**Product: quick-change tapping adapter with overload clutch, for M10 taps**

**Who needs it, and why**
- Machine shops that tap M10 holes in steel with a quick-change chuck.
- Taps break when they bottom or jam. The adapter must slip first, then back the tap out.

**Performance**
- Slips at 16 Nm, within 10%.
- Passes at least 1.2 times that torque in reverse.
- The owner can reset it from 10 to 18 Nm with a simple hand tool. The setting must not drift in use.
- Tap changed by hand without tools, with 30 N at most to release it.
- Holds the tap against a 200 N pull and a 300 N feed thrust.
- Sideways play of the tap's shank in the adapter: 0.15 mm at most.

**Size**
- Stands out of the chuck by 28 mm at most.
- 36 mm across at most.

**Duty and surroundings**
- 300 to 600 rpm in steel, 2,000 rpm at most. Each slip lasts up to 2 s before the machine reverses.
- Cutting oil and chips from outside. No coolant through the tool.

**Must fit**
- Size 1 chuck: shank 19 g6, 21.5 mm long. Latch groove of 2 mm radius, 16.6 mm at its root, centred 4.3 mm from the shank's end.
- Chuck drive: two slots for lugs 10 mm wide, 3.4 mm high and 24.5 mm across. The chuck's end face is the axial stop.
- Tap: DIN 371, shank 10 h9. DIN 10 square, 8 mm and 11 mm long.

**Volume and making**
- 3,000 a year.
- We are a toolholder maker with machining, grinding, pressing and heat treatment. Suppliers cover castings, forgings, sintered and moulded parts, springs and standard parts.

The designer's answer:

**What the tap asks for**

The clutch must release at 16 Nm, yet carry at least 19 Nm in reverse. Feed thrust of 300 N must not upset that torque. The resetting range means that the clutch sees more than the 16 Nm case, so I size for the highest setting the adapter allows.

At 600 rpm and 16 Nm, slipping makes at most 16 × 63 = 1,000 W. This is a clutch that slips for seconds.

**28 mm in front of the chuck**

The tap needs about 20 mm of depth in the holder, and the clutch takes about 21 mm. In line they make 41 mm, against 28 allowed. Sinking the tap lock into the shank fails too: its 16.5 mm recess leaves 1.25 mm a side for the wall of a turning tap holder and the wall of the 19 mm shank round it.

So the clutch goes round the tap. One body carries shank, square and tap lock. A housing round it holds the clutch, and a drive ring pressed into the housing carries the two lugs. The adapter stands out 25 mm and is 32.2 mm across.

**Balls that lift outward**

Friction plates would slip at the same torque both ways, so they lose. Balls pressed axially between two faces are the real rival. At 11.6 mm radius they need about 1,030 N of spring and take their whole 1.2 mm lift from it. Feed thrust would also act directly against that spring.

I use six 5/32 in balls in radial holes of the drive ring. They sit in pockets round the body, and a pressure ring with sloping races holds them in. Feed thrust then lies across the balls, 50 N on each. The body's collar stands 0.1 mm from the drive ring as a back-up.

With 810 N of spring and a friction of 0.1 (5.7 degrees):
- Each ball is pushed inward by 810/6 × tan(50 + 5.7) = 198 N.
- The tapping flank starts at 44 degrees. With friction in the ball's hole, it turns 198 N into about 265 N tangentially. Six balls at 10 mm give 16 Nm.
- The reverse flank starts at 51 degrees and gives about 21.5 Nm, 1.34 times as much.

Pockets, flanks and track form one groove of blended arcs, so a ball never crosses an edge.

**Spring force in 8.4 mm**

The spring has the space between a 19 mm body and a 27.5 mm bore, 8.4 mm long. A coil spring there has room for 4.25 mm wire, which leaves fewer than two coils. Thinner wire would be overstressed: even 4.25 mm sees 8 × 1,420 × 23.25/(π × 4.25³) = 1,100 MPa at full lift. Disc springs fit: eight of 27 × 19.3 × 0.8 mm, in four nested pairs that face alternate ways. Eight single discs in series would each carry the full 810 N and reach about 91% of their travel at full lift. I allow 80%.

The races help as well. They slope 50 degrees at a seated ball and 25 at a lifted one, so the pressure ring moves 0.92 mm. A constant 50 degrees would need 1.2 × tan 50 = 1.43 mm. Each pair flattens by 0.2 + 0.92/4 = 0.43 mm of its 0.7, or 61%.

The force returns through setting ring, thread, housing lip and drive ring, so none of it reaches the chuck.

**Setting that stays put**

The setting ring screws into the housing on M29 × 0.75 and turns with a pin spanner. A wire clip sends its leg through the housing wall into one of eight notches. A second hole, half a notch away, gives steps of less than 1 Nm. That is fine enough for a band of 1.6 Nm each way.

A shoulder stops the ring 0.4 mm further in, at about 22 Nm. The discs then reach 76% at full lift, so the balls can still escape.

**Holding a plain round shank**

A set screw needs a tool. Instead, a sprung bush carries three 3 mm balls into a cone of 8 degrees a side. A pull on the tap tightens the wedge, which needs a friction of tan 4 = 0.07. A cone of 15 degrees a side would need 0.13, more than oily steel can be trusted to give.

The balls grip with the bush 1.2 mm in. At its full 3 mm stroke they clear the shank by 0.25 mm. A coil spring of 0.8 mm wire has a rate of 0.87 N/mm and pushes with 9 to 12 N. With no tap, a stop ring of spring wire keeps the bush in.

The tap's square enters through a 118 degree cone, on which its shoulders take the feed thrust.

**Hard pieces and threaded pieces**

Body, drive ring and release bush carry balls and sliding fits, so they are 16MnCr5, turned, case-hardened and ground. The body's pockets are milled in one clamping. Its square is broached through into a 12 mm rear bore that clears the corners.

The pressure ring is 100Cr6, hardened through. A sintered ring would suit the shape, but its pores are a poor base for ball contact.

Housing and setting ring are 42CrMo4 from tempered bar, so nothing distorts after threading. Making housing and drive ring in one would mean hardening the 0.6 mm wall under the clip groove, or leaving the lugs soft. They stay separate, joined with 0.03 to 0.06 mm of interference.

At 3,000 a year, bar turning suits all six. Discs are stamped from strip, and the clip, stop ring and coil spring are wound from spring wire. The nine balls are bought.

**Putting it together**

1. Press the drive ring into the housing, up to the lip.
2. Stick the six balls into their holes with grease, from the bore.
3. Slide the body in from the front. Its rounded shank end pushes the balls aside.
4. Add pressure ring, discs and setting ring.
5. Slip the clutch ten turns, set the torque and fit the clip.
6. Insert the coil spring, then the bush with its lock balls and closed stop ring. The ring springs open behind its shoulder.

**Check against the brief**

- **Slip at 16 Nm within 10%: to be tested on every clutch.** The torque follows the friction: at 0.05 it falls to 12 Nm. The 10% allows a change of under 0.02, which the grease must be proven to keep. Each clutch is greased, bedded in and set with a torque wrench.
- **Reverse 1.2 times: met by calculation, 1.34.** Contact pressure on the reverse flank is high, an estimated 4 GPa, so wear needs testing, and the 0.6 mm crest a larger radius if it fails.
- **Reset from 10 to 18 Nm: to be tested.** The estimate is 8 to 22 Nm.
- **No drift of the setting: met for the ring, to be tested for the torque.** The clip's leg holds the ring to within about 6 degrees, or 0.2 Nm, but grease and wear also move the torque.
- **Tap change without tools: met. Release at 30 N: to be tested.** A thumb on the bush frees the tap. The spring takes 12 N, and freeing a tight wedge comes on top.
- **Pull of 200 N: to be tested.** Each ball presses with 67/tan 4 = 950 N. That will mark the tap's shank and, at over 9 GPa, dent the cone, which needs a round track for each ball. If cutting oil brings the friction down to 0.05, below the 0.07 that the wedge needs, the tap slips out, so the cone must be shallower: 5 degrees a side needs 0.04.
- **Thrust of 300 N: met for strength.** With the highest spring load, the lip sees (300 + 1,620)/129 mm² = 15 MPa in shear, and the 0.6 mm wall at the clip 1,620/56 mm² = 29 MPa in tension. Tempered 42CrMo4 stands over 600. The effect on slip torque is to be tested.
- **Play of 0.15 mm: met by calculation, 0.14 at the worst limits.** The fits add up to about 0.11 mm at most, but tilt of the bush adds to that at its mouth. With 11 mm of guide and the mouth 4 mm in front of it, a bore of 10.01 mm and a stem 0.02 mm under its guide leave at most 0.064 + 0.042 × (1 + 2 × 4/11) = 0.14 mm. Parts in the middle of their tolerances give about 0.09 mm. Chips, or burrs on a marked shank, jam so close a bush sooner, so the release test must include both.
- **28 mm out, 36 mm across: met,** at 25 and 32.2 mm.
- **Slip for 2 s: to be tested.** At 600 rpm, at most 2 kJ warms 135 g of steel by about 32 K on average, and at 2,000 rpm it is over three times as much, about 107 K. Lithium grease stands some 120 °C, so a hotter grade is needed. The balls and groove run hotter.
- **2,000 rpm: to be tested for balance.** The clutch hardly feels it: each ball pulls outward with 0.00026 × 209² × 0.01 = 0.1 N, against 198 N inward.
- **Oil and chips: to be tested.** There are no seals, and the setting ring's notches and spanner holes are open to the front, so chips can get in and oil can wash grease out. The front needs a cover, not yet in the model.
- **Chuck and tap fits: met, but for the lugs.** The shank is 19 g6 and 21.5 mm long, its groove 16.6 mm at the root, the tap's square 8.1 mm and 13 mm deep. The lugs may be 10.1 mm wide, and need a limit that suits the slots.

Two more points stay open. The discs are highly stressed and last a limited number of slips, so they are wearing parts. A 2 s slip at 600 rpm flexes them 120 times, so their life must be worked out and put to the buyer. The tap lock can't be opened for service, because its stop ring sits behind a square shoulder, which needs a bevel unless the buyer agrees.

design.py (build123d, millimetres) builds the pieces and their assembly, and ends with product, the parts list, where each made piece names the folder of its shop programs. Its other words: bodies: what moves as one, the first standing still; joins: how the copies of a body hold; joints: a tree, each at 0 in the pose drawn; after: joints that move first; holds_by: the pair that keeps a setting, or hand, or load; flexible: thin and springy; stops: copies that meet at the end of a range; followers: pushed along until they touch; springs: their two ends; order: each copy with the way it comes from, and how far; show: about six seconds of the product at work; stands: false if it is held, hung or bolted down; comes_out: pulls right out; part_of: the larger machine; in_place: wound, tied or threaded where it sits; limbs: a latch, tab or flap that bends as part of its piece; yearly: how many are made in a year; spec: the ratings, loads, sizes and flows of such a product; aside: pushed off its place meanwhile; fills: oil, gas, sand, potting or vacuum in a vessel, not drawn; tolerances: datums, sizes and fits that matter, by piece.

FILE: design.py
"""Quick-change tapping adapter with overload clutch: size 1, for an M10 tap, slipping at 16 Nm."""
from math import acos, asin, cos, degrees, radians, sin, sqrt, tan

from build123d import *

# Z points to the tap; z = 0 is the housing's face that stops on the chuck. Balls, springs and clip have origins of their own.

EDGE, ROOT_R = 0.3, 0.5  # small chamfers; inside corners of hardened pieces

# Chuck side: size 1 quick-change insert, shank 19 g6
SHANK_D, SHANK_END = 18.99, -21.5
BEAD_D, BEAD_R, BEAD_BLEND = 18.8, 1.8, 1
LATCH_Z, LATCH_R, LATCH_D = -17.2, 2, 16.6  # groove for the chuck's balls
LUG_W, LUG_END, HUB_D = 10, -3.4, 24.5  # two lugs

# Tap side: DIN 371 M10 tap, shank 10 h9, DIN 10 square 8
TAP_D = 10.01
SQUARE, SQUARE_R, PILOT_D = 8.1, 0.5, 8.3
LEAD_D, LEAD_POINT = 10.4, 118  # the cone that leads the square in, and on which the tap's shoulders stop

# Body
NOSE_D, NOSE_Z, NOSE_EDGE = 19, 20.5, 0.6
COLLAR_D, COLLAR_Z, COLLAR_END = 21, 7.5, 8.4
RELIEF_W, RELIEF_DEPTH = 0.8, 0.2  # grinding reliefs
REAR_BORE_D, REAR_BORE_Z, DRILL_POINT = 12, -8, 140
SEAT_D, SEAT_Z = 13, 5  # spring seat
GUIDE_D, GUIDE_Z, GUIDE_EDGE = 14.5, 6.5, 0.5  # its chamfer closes the stop ring on the way in
RECESS_D, RECESS_Z = 16.5, 11.1
CONE_D, CONE_Z, CONE_ANGLE = 15.5, 16.4, 8  # lock cone: small end, degrees a side; it grips with a friction of 0.07 or more
SHOULDER_Z = 18.6  # stops an empty bush by its stop ring

# Clutch: one round groove runs through six pockets. Each flank is an arc that blends into the track, so the balls meet no edge.
# Greased (friction 0.1), they leave their seats at 16 Nm in tapping and 21.5 in reverse, under 3 and 4 GPa.
BALLS, BALL_D, BALL_Z = 6, 3.97, 4.5  # 5/32 in balls
POCKET_R, POCKET_AT, LIFT = 2, 10, 1.2  # the groove's radius, its centre in a pocket, and its rise to the track
TAPPING_CREST, REVERSE_CREST = 1.2, 0.6  # radii of the flanks, which start at 44 and 51 degrees
BALL_AT, TRACK_AT = POCKET_AT - POCKET_R + BALL_D / 2, POCKET_AT + LIFT

# Housing
BAND_D, BAND_END, REAR_EDGE = 32, 8, 1
NECK_D, NECK_SLOPE = 31.2, 0.8
KNURL_D, KNURL_ROOT_D, KNURL_TEETH = 32.2, 31.5, 84
KNURL_Z, KNURL_PITCH, KNURL_L = 9.5, 1.2, 7.2
HOUSING_L, FRONT_EDGE = 20.2, 0.5
CLIP_Z, GROOVE_D, GROOVE_W = 17.8, 30.4, 1.3
LIP_D, LIP_T = 24.8, 1.5
PRESS_D, PRESS_END, BORE_D = 27.3, 4.7, 27.5
THREAD_D, PITCH = 29, 0.75  # ISO fine thread M29 x 0.75, 6H/6g
STOP_Z, RUNOUT_D, RUNOUT_W = 16.3, 29.2, 1.3  # the run-out's floor stops the setting ring
THREAD_Z = STOP_Z + RUNOUT_W
LEG_HOLE_D = 1.2

# Drive ring
DRIVE_D, DRIVE_BORE_D, HUB_Z = PRESS_D + 0.06, 19.06, 0.5  # pressed in, 0.06 tight
DRIVE_Z, CAGE_D, CAGE_END, CAGE_FOOT, BALL_HOLE_D = PRESS_END, 22, COLLAR_Z - 0.1, 0.6, 4.1

# Pressure ring: each ball runs in a race of its own (3.8 GPa at most). The race flattens as the ball lifts, which spares the discs.
PRESSURE_D, PRESSURE_BORE_D, PRESSURE_Z, PRESSURE_END, RAMP_W = 27.2, 22.4, 5, 8.3, 0.7
RACE_R, RACE_CREST, RACE_ANGLE = 2.1, 1.5, 50  # radii across and along the race; its slope at a seated ball
RACE_SWING = RACE_CREST + BALL_D / 2
RACE_AT, RACE_Z = BALL_AT + RACE_SWING * sin(radians(RACE_ANGLE)), BALL_Z + RACE_SWING * cos(radians(RACE_ANGLE))  # the crest's centre
RAMP_TRAVEL = sqrt(RACE_SWING**2 - (RACE_AT - BALL_AT - LIFT)**2) - (RACE_Z - BALL_Z)

# Disc springs: nested pairs that face alternate ways, a rim at each end; about 810 N seated and 1420 N with the balls lifted
PAIRS, DISC_D, DISC_BORE_D, DISC_T = 4, 27, 19.3, 0.8
DISC_CONE, DISC_PRELOAD = 0.7, 0.2  # drawn free, so each pair reaches into its neighbours by its preload
DISCS, PAIR_H = 2 * PAIRS, 2 * DISC_T + DISC_CONE - DISC_PRELOAD

# Setting ring
RING_Z, RING_END, RING_BORE_D, RING_EDGE = PRESSURE_END + PAIRS * PAIR_H, 20.8, 19.4, 0.5
NOTCHES, NOTCH_W, NOTCH_ROOT_D, NOTCH_ANGLE = 8, 2, 24.5, -39
HALF_STEP = 180 / NOTCHES
SPANNER_D, SPANNER_CIRCLE, SPANNER_ANGLE = 2, 24, NOTCH_ANGLE - HALF_STEP
TURN_IN = 360 * (RING_Z - STOP_Z) / PITCH  # degrees until the ring meets its stop
TURN_OUT = 360 * (HOUSING_L - RING_Z) / PITCH  # degrees until the ring leaves its thread

# Ring clip: its leg is radial, and an unscrewing ring presses the leg's straight back against the wall of its hole
WIRE_D, CLIP_ARC, LEG_ANGLE = 0.9, 310, NOTCH_ANGLE - 2 * HALF_STEP
LEG_BEND_R, LEG_END_D = 0.9, NOTCH_ROOT_D + NOTCH_W  # the leg ends where the notch's straight walls do
CLIP_FREE = 16  # degrees by which the hoop is wound tighter than it sits
CLIP_FLEX, CLIP_LIFT = 70, 7  # degrees: the part of the hoop that bends to lift the leg from its notch, and its bend
CLIP_R = (GROOVE_D + WIRE_D) / 2
LEG_LEAD = degrees(asin(LEG_BEND_R / (CLIP_R - LEG_BEND_R)))  # from the leg to the start of its bend
LEG_L = (CLIP_R - LEG_BEND_R) * cos(radians(LEG_LEAD)) - LEG_END_D / 2
HOLE_ANGLES = [LEG_ANGLE - 0.5 - k * HALF_STEP for k in range(2)]  # the leg's play lies inside its bend; the second hole gives half steps

# Release bush and tap lock
BUSH_END, FLANGE_D, FLANGE_Z, MOUTH_EDGE = 25, 18.3, 23.5, 0.4
STEM_D = GUIDE_D - 0.02
BUSH_Z, CUP_D, CUP_Z = 9.8, 12.8, 13.6
LOCKS, LOCK_D, LOCK_Z, LOCK_HOLE_D = 3, 3, 15.7, 3.1
LOCK_AT = 5.7  # a ball on the round floor of its hole passes the body's guide, and can't fall into the bore
LOCK_SEAT = LOCK_AT + (LOCK_HOLE_D - LOCK_D) / 2  # the centre of that floor
STROKE = FLANGE_Z - NOSE_Z

# Stop ring: it closes into the bush's groove to pass the guide, and springs open behind the shoulder
STOP_RING_D, STOP_WIRE, STOP_ARC = 15.4, 0.8, 325
STOP_GROOVE_D, STOP_GROOVE_W, STOP_GROOVE_Z = 12.7, 0.9, SHOULDER_Z - STOP_WIRE

# Coil spring
SPRING_D, SPRING_WIRE, SPRING_COILS, SPRING_FREE = 12.5, 0.8, 3, 19
SPRING_L = CUP_Z - SEAT_Z

LUG_ROLL = 23


def cone_z(d):
    """Where the lock cone has the diameter d."""
    return CONE_Z - (d - CONE_D) / 2 / tan(radians(CONE_ANGLE))


def outline(*corners):
    """Half section of a turned piece, from (diameter, z) corners."""
    return Polygon(*[(d / 2, z) for d, z in corners], align=None)


def corners(sketch, *places):
    """The corners of a half section at these (diameter, z)."""
    return [sketch.vertices().sort_by_distance((d / 2, z, 0))[0] for d, z in places]


def radial(count, z, start=0):
    """Planes at height z that look outward from the axis, evenly spaced."""
    return [Plane(Rot(Z=start + 360 * k / count) * Plane.YZ.location * Pos(0, z)) for k in range(count)]


def flank(crest, side):
    """A flank of the pocket on +X (side 1 in tapping, -1 in reverse): its centre, and the degrees at which it starts and meets the track."""
    swing = crest + POCKET_R
    hub = TRACK_AT - swing
    span = degrees(acos((POCKET_AT**2 + hub**2 - swing**2) / (2 * POCKET_AT * hub)))
    slope = degrees(acos((POCKET_AT**2 + swing**2 - hub**2) / (2 * POCKET_AT * swing)))
    return Vector(hub, 0).rotate(Axis.Z, side * span), slope, span


def make_pocket():
    """A sixth of the clutch groove: down the reverse flank, round the seat, up the tapping flank and along the track."""
    (reverse, steep, lead), (tapping, slope, span) = flank(REVERSE_CREST, -1), flank(TAPPING_CREST, 1)
    with BuildSketch() as half:
        Circle(POCKET_R)
        split(bisect_by=Plane.YZ, keep=Keep.BOTTOM)
    section = Rot(Z=-lead) * Pos(TRACK_AT, 0, BALL_Z) * Rot(X=90) * half.face()
    with BuildPart() as pocket:
        for centre, turn in ((reverse, lead + steep), ((POCKET_AT, 0), -steep - slope), (tapping, slope + span), ((0, 0), 360 / BALLS - span - lead)):
            axis = Axis(centre, (0, 0, 1))
            revolve(section, axis, turn)
            section = section.rotate(axis, turn)
    return pocket.part


def make_body():
    point_z = REAR_BORE_Z + (REAR_BORE_D - PILOT_D) / 2 / tan(radians(DRILL_POINT / 2))
    lead_z = SEAT_Z - (LEAD_D - PILOT_D) / 2 / tan(radians(LEAD_POINT / 2))
    relief_d, relief_z = SHANK_D - 2 * RELIEF_DEPTH, COLLAR_Z - RELIEF_W
    pocket = make_pocket()
    with BuildPart() as body:
        with BuildSketch(Plane.XZ) as section:
            outline((REAR_BORE_D, SHANK_END), (BEAD_D, SHANK_END), (BEAD_D, LATCH_Z), (SHANK_D, LATCH_Z),
                    (SHANK_D, relief_z), (relief_d, relief_z), (relief_d, COLLAR_Z),
                    (COLLAR_D, COLLAR_Z), (COLLAR_D, COLLAR_END), (NOSE_D, COLLAR_END), (NOSE_D, NOSE_Z),
                    (GUIDE_D, NOSE_Z), (GUIDE_D, SHOULDER_Z), (CONE_D, SHOULDER_Z), (CONE_D, CONE_Z), (RECESS_D, cone_z(RECESS_D)),
                    (RECESS_D, RECESS_Z), (GUIDE_D, RECESS_Z), (GUIDE_D, GUIDE_Z), (SEAT_D, GUIDE_Z), (SEAT_D, SEAT_Z),
                    (LEAD_D, SEAT_Z), (PILOT_D, lead_z), (PILOT_D, point_z), (REAR_BORE_D, REAR_BORE_Z))
            with Locations((LATCH_D / 2 + LATCH_R, LATCH_Z)):
                Circle(LATCH_R, mode=Mode.SUBTRACT)
            fillet(corners(section, (BEAD_D, LATCH_Z - LATCH_R)), BEAD_BLEND)
            fillet(corners(section, (BEAD_D, SHANK_END)), BEAD_R)
            fillet(corners(section, (SEAT_D, SEAT_Z), (SHANK_D, LATCH_Z + LATCH_R)), ROOT_R)
            chamfer(corners(section, (NOSE_D, NOSE_Z)), NOSE_EDGE)
            chamfer(corners(section, (GUIDE_D, NOSE_Z)), GUIDE_EDGE)
            chamfer(corners(section, (REAR_BORE_D, SHANK_END)), EDGE)
        revolve(axis=Axis.Z)
        with BuildSketch(Plane.XY.offset(SEAT_Z)):
            RectangleRounded(SQUARE, SQUARE, SQUARE_R)
        extrude(amount=REAR_BORE_Z - SEAT_Z, mode=Mode.SUBTRACT)
        with PolarLocations(0, BALLS):
            add(pocket, mode=Mode.SUBTRACT)
    return body.part


def make_knurl():
    """A sleeve of four-sided points: on a grid of half pitches, every other node is a crest."""
    columns, rows = 2 * KNURL_TEETH, round(2 * KNURL_L / KNURL_PITCH)

    def node(i, j):
        crest = (i + j) % 2 == 0 and 0 < j < rows
        return Vector((KNURL_D if crest else KNURL_ROOT_D) / 2, 0, KNURL_Z + j * KNURL_PITCH / 2).rotate(Axis.Z, 360 * i / columns)

    faces = [[node(i, j) for i in range(columns)] for j in (0, rows)]
    for i in range(columns):
        for j in range(rows):
            a, b = (i, i + 1) if (i + j) % 2 else (i + 1, i)
            faces += [[node(a, j), node(a, j + 1), node(b, j + 1)], [node(a, j), node(b, j), node(b, j + 1)]]
    with BuildPart() as knurl:
        add(Solid(Shell([Face(Wire.make_polygon(points)) for points in faces])).fix(), clean=False)
        with BuildSketch():
            Circle(GROOVE_D / 2)
        extrude(amount=HOUSING_L, mode=Mode.SUBTRACT, clean=False)
    return knurl.part


def make_housing():
    groove_z, groove_end = CLIP_Z - GROOVE_W / 2, CLIP_Z + GROOVE_W / 2
    knurl = make_knurl()
    with BuildPart() as housing:
        with BuildSketch(Plane.XZ) as section:
            outline((LIP_D, 0), (BAND_D, 0), (BAND_D, BAND_END), (NECK_D, BAND_END + NECK_SLOPE),
                    (NECK_D, groove_z), (GROOVE_D, groove_z), (GROOVE_D, groove_end), (KNURL_D, groove_end),
                    (KNURL_D, HOUSING_L), (THREAD_D, HOUSING_L), (THREAD_D, THREAD_Z), (RUNOUT_D, THREAD_Z),
                    (RUNOUT_D, STOP_Z), (BORE_D, STOP_Z), (BORE_D, PRESS_END + EDGE), (PRESS_D, PRESS_END),
                    (PRESS_D, LIP_T), (LIP_D, LIP_T))
            chamfer(corners(section, (BAND_D, 0)), REAR_EDGE)
            chamfer(corners(section, (KNURL_D, HOUSING_L)), FRONT_EDGE)
            chamfer(corners(section, (LIP_D, 0)), EDGE)
        revolve(axis=Axis.Z)
        for angle in HOLE_ANGLES:
            with BuildSketch(radial(1, CLIP_Z, angle)[0]):
                Circle(LEG_HOLE_D / 2)
            extrude(amount=KNURL_D, mode=Mode.SUBTRACT)
        add(knurl, clean=False)
    return housing.part


def make_drive_ring():
    with BuildPart() as ring:
        with BuildSketch(Plane.XZ) as section:
            outline((DRIVE_BORE_D, LUG_END), (HUB_D, LUG_END), (HUB_D, LIP_T), (DRIVE_D, LIP_T), (DRIVE_D, DRIVE_Z),
                    (CAGE_D, DRIVE_Z), (CAGE_D, CAGE_END), (DRIVE_BORE_D, CAGE_END))
            chamfer(corners(section, (HUB_D, LUG_END), (DRIVE_BORE_D, LUG_END), (DRIVE_BORE_D, CAGE_END)), EDGE)
            chamfer(corners(section, (CAGE_D, DRIVE_Z)), CAGE_FOOT)
            chamfer(corners(section, (DRIVE_D, LIP_T)), 2 * EDGE)
        revolve(axis=Axis.Z)
        with BuildSketch(Plane.YZ):  # two lugs stay
            with Locations((0, HUB_Z)), GridLocations(LUG_W + HUB_D, 0, 2, 1):
                RectangleRounded(HUB_D, HUB_D, ROOT_R, align=(Align.CENTER, Align.MAX))
        extrude(amount=HUB_D, both=True, mode=Mode.SUBTRACT)
        with BuildSketch(*radial(BALLS, BALL_Z)):
            Circle(BALL_HOLE_D / 2)
        extrude(amount=DRIVE_D, mode=Mode.SUBTRACT)
    return ring.part


def make_pressure_ring():
    with BuildPart() as race:  # from the bore, round the crest, to the rim
        with BuildSketch(Plane.XY.offset(RACE_Z)), Locations((RACE_AT - RACE_CREST - RACE_R, 0)):
            Circle(RACE_R)
        revolve(axis=Axis((RACE_AT, 0, RACE_Z), (0, -1, 0)), revolution_arc=135)
    with BuildPart() as ring:
        with BuildSketch(Plane.XZ) as section:
            outline((PRESSURE_BORE_D, PRESSURE_Z), (PRESSURE_D, PRESSURE_Z), (PRESSURE_D, PRESSURE_END), (PRESSURE_BORE_D, PRESSURE_END))
            chamfer(corners(section, (PRESSURE_BORE_D, PRESSURE_Z)), RAMP_W)
        revolve(axis=Axis.Z)
        with PolarLocations(0, BALLS):
            add(race.part, mode=Mode.SUBTRACT)
    return ring.part


def make_disc_spring():
    """About its own middle plane, with the rim low and the bore high."""
    low, high = -(DISC_CONE + DISC_T) / 2, (DISC_CONE + DISC_T) / 2
    with BuildPart() as disc:
        with BuildSketch(Plane.XZ):
            outline((DISC_D, low), (DISC_D, low + DISC_T), (DISC_BORE_D, high), (DISC_BORE_D, high - DISC_T))
        revolve(axis=Axis.Z)
    return disc.part


def make_setting_ring():
    with BuildPart() as ring:
        with BuildSketch(Plane.XZ) as section:
            outline((RING_BORE_D, RING_Z), (THREAD_D, RING_Z), (THREAD_D, RING_END), (RING_BORE_D, RING_END))
            chamfer(corners(section, (THREAD_D, RING_Z), (THREAD_D, RING_END)), RING_EDGE)
            chamfer(corners(section, (RING_BORE_D, RING_END)), EDGE)
        revolve(axis=Axis.Z)
        with BuildSketch(Plane.XY.offset(RING_Z)):
            with PolarLocations(THREAD_D / 2, NOTCHES, NOTCH_ANGLE):
                SlotOverall(THREAD_D - NOTCH_ROOT_D, NOTCH_W)
            with PolarLocations(SPANNER_CIRCLE / 2, 2, SPANNER_ANGLE):
                Circle(SPANNER_D / 2)
        extrude(amount=RING_END - RING_Z, mode=Mode.SUBTRACT)
    return ring.part


def make_ring_clip():
    """The leg lies on +X; the hoop runs clockwise from there."""
    with BuildPart() as clip:
        with BuildLine() as path:
            hoop = CenterArc((0, 0), CLIP_R, -LEG_LEAD - CLIP_ARC, CLIP_ARC)
            bend = JernArc(hoop @ 1, hoop % 1, LEG_BEND_R, 90 + LEG_LEAD)
            PolarLine(bend @ 1, LEG_L, direction=bend % 1)
        with BuildSketch(Plane(path.line @ 0, z_dir=path.line % 0)):
            Circle(WIRE_D / 2)
        sweep()
    return clip.part


def make_release_bush():
    relief_d, relief_z = STEM_D - 2 * RELIEF_DEPTH, FLANGE_Z - RELIEF_W
    groove_end = STOP_GROOVE_Z + STOP_GROOVE_W
    with BuildPart() as hole:  # round-bottomed, along X
        with BuildSketch(Plane.XY.offset(LOCK_Z)), Locations((LOCK_SEAT + LOCK_D / 2, 0)):
            SlotCenterToCenter(LOCK_D, LOCK_HOLE_D)
            split(bisect_by=Plane.XZ)
        revolve(axis=Axis((0, 0, LOCK_Z), (1, 0, 0)))
    with BuildPart() as bush:
        with BuildSketch(Plane.XZ) as section:
            outline((CUP_D, BUSH_Z), (STEM_D, BUSH_Z), (STEM_D, STOP_GROOVE_Z), (STOP_GROOVE_D, STOP_GROOVE_Z), (STOP_GROOVE_D, groove_end),
                    (STEM_D, groove_end), (STEM_D, relief_z), (relief_d, relief_z), (relief_d, FLANGE_Z),
                    (FLANGE_D, FLANGE_Z), (FLANGE_D, BUSH_END), (TAP_D, BUSH_END), (TAP_D, CUP_Z), (CUP_D, CUP_Z))
            chamfer(corners(section, (STEM_D, BUSH_Z), (FLANGE_D, BUSH_END)), EDGE)
            chamfer(corners(section, (TAP_D, BUSH_END)), MOUTH_EDGE)
        revolve(axis=Axis.Z)
        with PolarLocations(0, LOCKS):
            add(hole.part, mode=Mode.SUBTRACT)
    return bush.part


def make_stop_ring():
    with BuildPart() as ring:
        with BuildSketch(Plane.XZ), Locations(((STOP_RING_D - STOP_WIRE) / 2, 0)):
            Circle(STOP_WIRE / 2)
        revolve(axis=Axis.Z, revolution_arc=STOP_ARC)
    return ring.part


def make_coil_spring():
    with BuildPart() as spring:
        with BuildSketch():
            Circle(SPRING_D / 2)
            Circle(SPRING_D / 2 - SPRING_WIRE, mode=Mode.SUBTRACT)
        extrude(amount=SPRING_L)
    return spring.part


def make_ball(d):
    with BuildPart() as ball:
        Sphere(d / 2)
    return ball.part


POSE = Plane((0, 0, KNURL_D / 2), x_dir=(0, -sin(radians(LUG_ROLL)), cos(radians(LUG_ROLL))), z_dir=(1, 0, 0)).location
BALL_ANGLES = [360 * k / BALLS for k in range(BALLS)]
LOCK_ANGLES = [360 * k / LOCKS for k in range(LOCKS)]


def place(z, r=0, angle=0):
    return POSE * Rot(Z=angle) * Pos(r, 0, z)


def point(z, r=0, angle=0):
    return list(place(z, r, angle).position)


def outward(angle, length=1):
    return list(place(0, length, angle).position - POSE.position)


if __name__ == "__main__":
    clutch_ball, lock_ball, disc = make_ball(BALL_D), make_ball(LOCK_D), make_disc_spring()
    assembly = Compound(children=[
        POSE * make_body(),  # Body-1
        POSE * make_housing(),  # Housing-1
        POSE * make_drive_ring(),  # Drive ring-1
        *[place(BALL_Z, BALL_AT, a) * clutch_ball for a in BALL_ANGLES],  # Clutch ball
        POSE * make_pressure_ring(),  # Pressure ring-1
        *[place(PRESSURE_END + (k + 0.5) * PAIR_H + z) * Rot(X=180 * k) * disc for k in range(PAIRS) for z in (-DISC_T / 2, DISC_T / 2)],  # Disc spring
        POSE * make_setting_ring(),  # Setting ring-1
        place(CLIP_Z, 0, LEG_ANGLE) * make_ring_clip(),  # Ring clip-1
        POSE * make_release_bush(),  # Release bush-1
        *[place(LOCK_Z, LOCK_AT, a) * lock_ball for a in LOCK_ANGLES],  # Lock ball
        place(SHOULDER_Z - STOP_WIRE / 2) * make_stop_ring(),  # Stop ring-1
        place(SEAT_Z) * make_coil_spring(),  # Coil spring-1
    ])

FRONT, REAR = [1, 0, 0], [-1, 0, 0]
CLUTCH = list(enumerate(BALL_ANGLES, 1))
LOCK = list(enumerate(LOCK_ANGLES, 1))
THREAD = {"d": THREAD_D, "pitch": PITCH}

product = {
    "name": "Quick-change tapping adapter with overload clutch, size 1, M10",
    "yearly": 3000,
    "part_of": "quick-change tapping chuck",
    "pieces": {
        "Body": {"folder": "body", "material": "case-hardening steel 16MnCr5", "finish": "steel"},
        "Housing": {"folder": "housing", "material": "alloy steel 42CrMo4", "finish": "blackened steel",
                    "threads": [{**THREAD, "male": False, "from": [0, 0, HOUSING_L], "to": [0, 0, THREAD_Z]}]},
        "Drive ring": {"folder": "drive_ring", "material": "case-hardening steel 16MnCr5", "finish": "blackened steel"},
        "Clutch ball": {"bought": f"BALL {BALL_D}"},
        "Pressure ring": {"folder": "pressure_ring", "material": "bearing steel 100Cr6", "finish": "steel"},
        "Disc spring": {"folder": "disc_spring", "material": "spring steel", "finish": "blackened steel", "flexible": True},
        "Setting ring": {"folder": "setting_ring", "material": "alloy steel 42CrMo4", "finish": "blackened steel",
                         "threads": [{**THREAD, "male": True, "from": [0, 0, RING_Z], "to": [0, 0, RING_END]}]},
        "Ring clip": {"folder": "ring_clip", "material": "spring steel", "finish": "steel", "flexible": True},
        "Release bush": {"folder": "release_bush", "material": "case-hardening steel 16MnCr5", "finish": "steel"},
        "Lock ball": {"bought": f"BALL {LOCK_D}"},
        "Stop ring": {"folder": "stop_ring", "material": "spring steel", "finish": "steel", "flexible": True},
        "Coil spring": {"folder": "coil_spring", "material": "spring steel", "finish": "steel"},
    },
    "bodies": {
        "body": ["Body-1"],
        "housing": ["Housing-1", "Drive ring-1", "Ring clip-1"],
        # Discs and coil spring are squeezed between two bodies, and are listed with the one that moves
        "pressure ring": ["Pressure ring-1", *[f"Disc spring-{k + 1}" for k in range(DISCS)]],
        "setting ring": ["Setting ring-1"],
        "bush": ["Release bush-1", "Stop ring-1", "Coil spring-1"],
        **{f"clutch ball {n}": [f"Clutch ball-{n}"] for n, _ in CLUTCH},
        **{f"lock ball {n}": [f"Lock ball-{n}"] for n, _ in LOCK},
    },
    # The clip is sprung open over the housing's rim, and the stop ring over the bush's stem; each closes in its groove
    "joins": [["Drive ring-1", "Housing-1", "press"], ["Ring clip-1", "Housing-1", "snap"], ["Stop ring-1", "Release bush-1", "snap"]],
    # The whole hoop bends when the leg is lifted, not only its end
    "limbs": [{"name": "clip leg", "of": "Ring clip-1", "box": [[CLIP_R * cos(radians(CLIP_FLEX)), -KNURL_D, -WIRE_D], [KNURL_D, 2 * WIRE_D, WIRE_D]],
               "at": point(CLIP_Z, CLIP_R, LEG_ANGLE - CLIP_FLEX), "axis": REAR, "range": [0, CLIP_LIFT]}],
    "joints": [
        # The chuck turns the drive ring's lugs, and all six balls share the torque; the housing carries none
        {"name": "slip", "type": "hinge", "on": "body", "moves": "housing", "at": point(0), "axis": FRONT, "holds_by": ["Clutch ball-1", "Body-1"]},
        *[{"name": f"lift {n}", "type": "slide", "on": "housing", "moves": f"clutch ball {n}",
           "at": point(BALL_Z, BALL_AT, a), "axis": outward(a), "range": [0, LIFT]} for n, a in CLUTCH],
        {"name": "ramp", "type": "slide", "on": "housing", "moves": "pressure ring", "at": point(RACE_Z), "axis": FRONT, "range": [0, RAMP_TRAVEL]},
        # The clutch slips at 8 Nm with the ring 250 degrees out, and at 22 Nm on its stop, where lifted balls take 76% of the discs' travel
        {"name": "setting", "type": "screw", "on": "housing", "moves": "setting ring", "at": point(RING_END), "axis": REAR,
         "pitch": PITCH, "range": [-TURN_OUT, TURN_IN], "comes_out": True, "after": {"clip leg": CLIP_LIFT}, "holds_by": ["Ring clip-1", "Setting ring-1"]},
        {"name": "release", "type": "slide", "on": "body", "moves": "bush", "at": point(LOCK_Z), "axis": REAR, "range": [0, STROKE]},
        # The lock balls are loose in their holes, and the tap pushes them out; the cone wedges them on it with the bush 1.2 in
        *[{"name": f"lock {n}", "type": "slide", "on": "bush", "moves": f"lock ball {n}", "at": point(LOCK_Z, LOCK_AT, a), "axis": outward(a),
           "range": [0, (RECESS_D - LOCK_D) / 2 - LOCK_AT], "after": {"release": STROKE}, "holds_by": "load"} for n, a in LOCK],
    ],
    "stops": [
        {"joint": "release", "at": STROKE, "between": ["Release bush-1", "Body-1"]},
        {"joint": "release", "at": 0, "between": ["Stop ring-1", "Body-1"]},
        {"joint": "setting", "at": TURN_IN, "between": ["Setting ring-1", "Housing-1"]},
    ],
    "followers": [
        *[{"joint": f"lift {n}", "between": [f"Clutch ball-{n}", "Body-1"], "toward": -1} for n, _ in CLUTCH],
        # The ring floats, and lies on all six balls
        {"joint": "ramp", "between": ["Pressure ring-1", "Clutch ball-1"], "toward": -1},
    ],
    "springs": [
        {"copy": "Coil spring-1", "from": ["body", point(SEAT_Z)], "to": ["bush", point(CUP_Z)]},
        # The eight discs are one stack between these faces; each takes a quarter of its travel and half its force
        *[{"copy": f"Disc spring-{k + 1}", "from": ["pressure ring", point(PRESSURE_END)], "to": ["setting ring", point(RING_Z)]} for k in range(DISCS)],
    ],
    # On balls, groove, races, discs and thread
    "fills": [{"in": "Housing-1", "of": "lithium EP grease with MoS2, NLGI 2", "litres": 0.001}],
    "order": [
        {"put": ["Housing-1"], "from": REAR, "travel": 25},
        {"put": ["Drive ring-1"], "from": FRONT, "travel": 25},
        # The balls go into their holes from the bore, and stick there in grease
        *[{"put": [f"Clutch ball-{n}"], "path": [outward(a, -2 * BALL_D), [20, 0, 0]]} for n, a in CLUTCH],
        {"put": ["Body-1"], "from": FRONT, "travel": 45, "aside": {f"Clutch ball-{n}": outward(a, 1.6) for n, a in CLUTCH}},
        {"put": ["Pressure ring-1"], "from": FRONT, "travel": 25},
        *[{"put": [f"Disc spring-{k + 1}"], "from": FRONT, "travel": 20} for k in range(DISCS)],
        # Each clutch is slipped ten turns to bed it in, then set to 16 Nm within 10% with torque wrench and pin spanner; a half step is 0.8 Nm
        {"put": ["Setting ring-1"], "from": FRONT, "travel": 15},
        {"put": ["Ring clip-1"], "in_place": "opened"},
        {"put": ["Coil spring-1"], "from": FRONT, "travel": 20},
        {"group": "lock", "steps": [
            {"put": ["Release bush-1"]},
            *[{"put": [f"Lock ball-{n}"], "from": outward(a), "travel": 6} for n, a in LOCK]]},
        {"put": ["@lock"], "from": FRONT, "travel": 15},
        # The stop ring has come in with the bush, closed in its groove, and now opens behind the shoulder
        {"put": ["Stop ring-1"], "in_place": "opened"},
    ],
    "show": [
        {"move": {"release": STROKE}, "seconds": 1},
        {"move": {"release": 0}, "seconds": 0.8},
        {"move": {"slip": 360}, "seconds": 4, "steady": True},
    ],
    "stands": False,
    "tolerances": {
        "Body": {"general": "ISO 2768-fH", "datums": [[COLLAR_D / 2 - EDGE, 0, COLLAR_Z], [SHANK_D / 2, 0, SHANK_END / 2]], "features": [
            {"at": [SHANK_D / 2, 0, SHANK_END / 2], "size": [-0.01, 0.003], "ra": 0.4},
            {"at": [GUIDE_D / 2, 0, SHOULDER_Z + 1], "size": "H6", "position": 0.01, "ra": 0.4},
            {"at": [GUIDE_D / 2, 0, RECESS_Z - 1], "size": "H6", "position": 0.01, "ra": 0.4},
            {"at": [CONE_D / 2, 0, SHOULDER_Z - 1], "size": "H9", "position": 0.03},
            *[{"at": [*flat, 0], "place": 0.02} for way in (SQUARE / 2, -SQUARE / 2) for flat in ((way, SQUARE / 3), (SQUARE / 3, way))]]},
        "Release bush": {"general": "ISO 2768-fH", "features": [
            {"at": [STEM_D / 2, 0, NOSE_Z], "size": "h6", "ra": 0.4},
            {"at": [TAP_D / 2, 0, NOSE_Z], "size": "H7", "position": 0.01, "ra": 0.4}]},
        "Drive ring": {"general": "ISO 2768-fH", "features": [
            {"at": [0, DRIVE_D / 2, DRIVE_Z - 1], "size": "h6", "ra": 0.8},
            {"at": [0, DRIVE_BORE_D / 2, LIP_T], "size": "H7", "position": 0.02, "ra": 0.4},
            *[{"at": list(Vector(BALL_AT, 0, BALL_Z).rotate(Axis.Z, a)), "size": "H10", "position": 0.05} for a in BALL_ANGLES]]},
        "Housing": {"general": "ISO 2768-fH", "datums": [[PRESS_D / 2, 0, 0], [PRESS_D / 2, 0, PRESS_END - 1]], "features": [
            {"at": [PRESS_D / 2, 0, PRESS_END - 1], "size": "H6", "ra": 0.8},
            {"at": [BORE_D / 2 + EDGE, 0, STOP_Z], "place": 0.05}]},
        "Pressure ring": {"general": "ISO 2768-fH", "features": [{"at": [DISC_D / 2 - 1, 0, PRESSURE_END], "place": 0.03, "ra": 0.8}]},
        "Setting ring": {"general": "ISO 2768-fH"},
    },
    "spec": {
        "size": [BUSH_END - SHANK_END, KNURL_D, KNURL_D],
        "grams": 135,
        "rpm": 2000,
        "mates": [["Body-1", "quick-change insert size 1, shank 19"], ["Release bush-1", "DIN 371 M10 tap shank 10"], ["Body-1", "DIN 10 square 8"]],
        "work": [{"drive": "release", "by": "finger", "out": "release", "travel": STROKE}],
        "loads": [{"joint": "slip", "newton_metres": 16}, {"on": "Body-1", "newtons": 300, "way": REAR, "at": point(SEAT_Z, TAP_D / 2)}],
    },
}
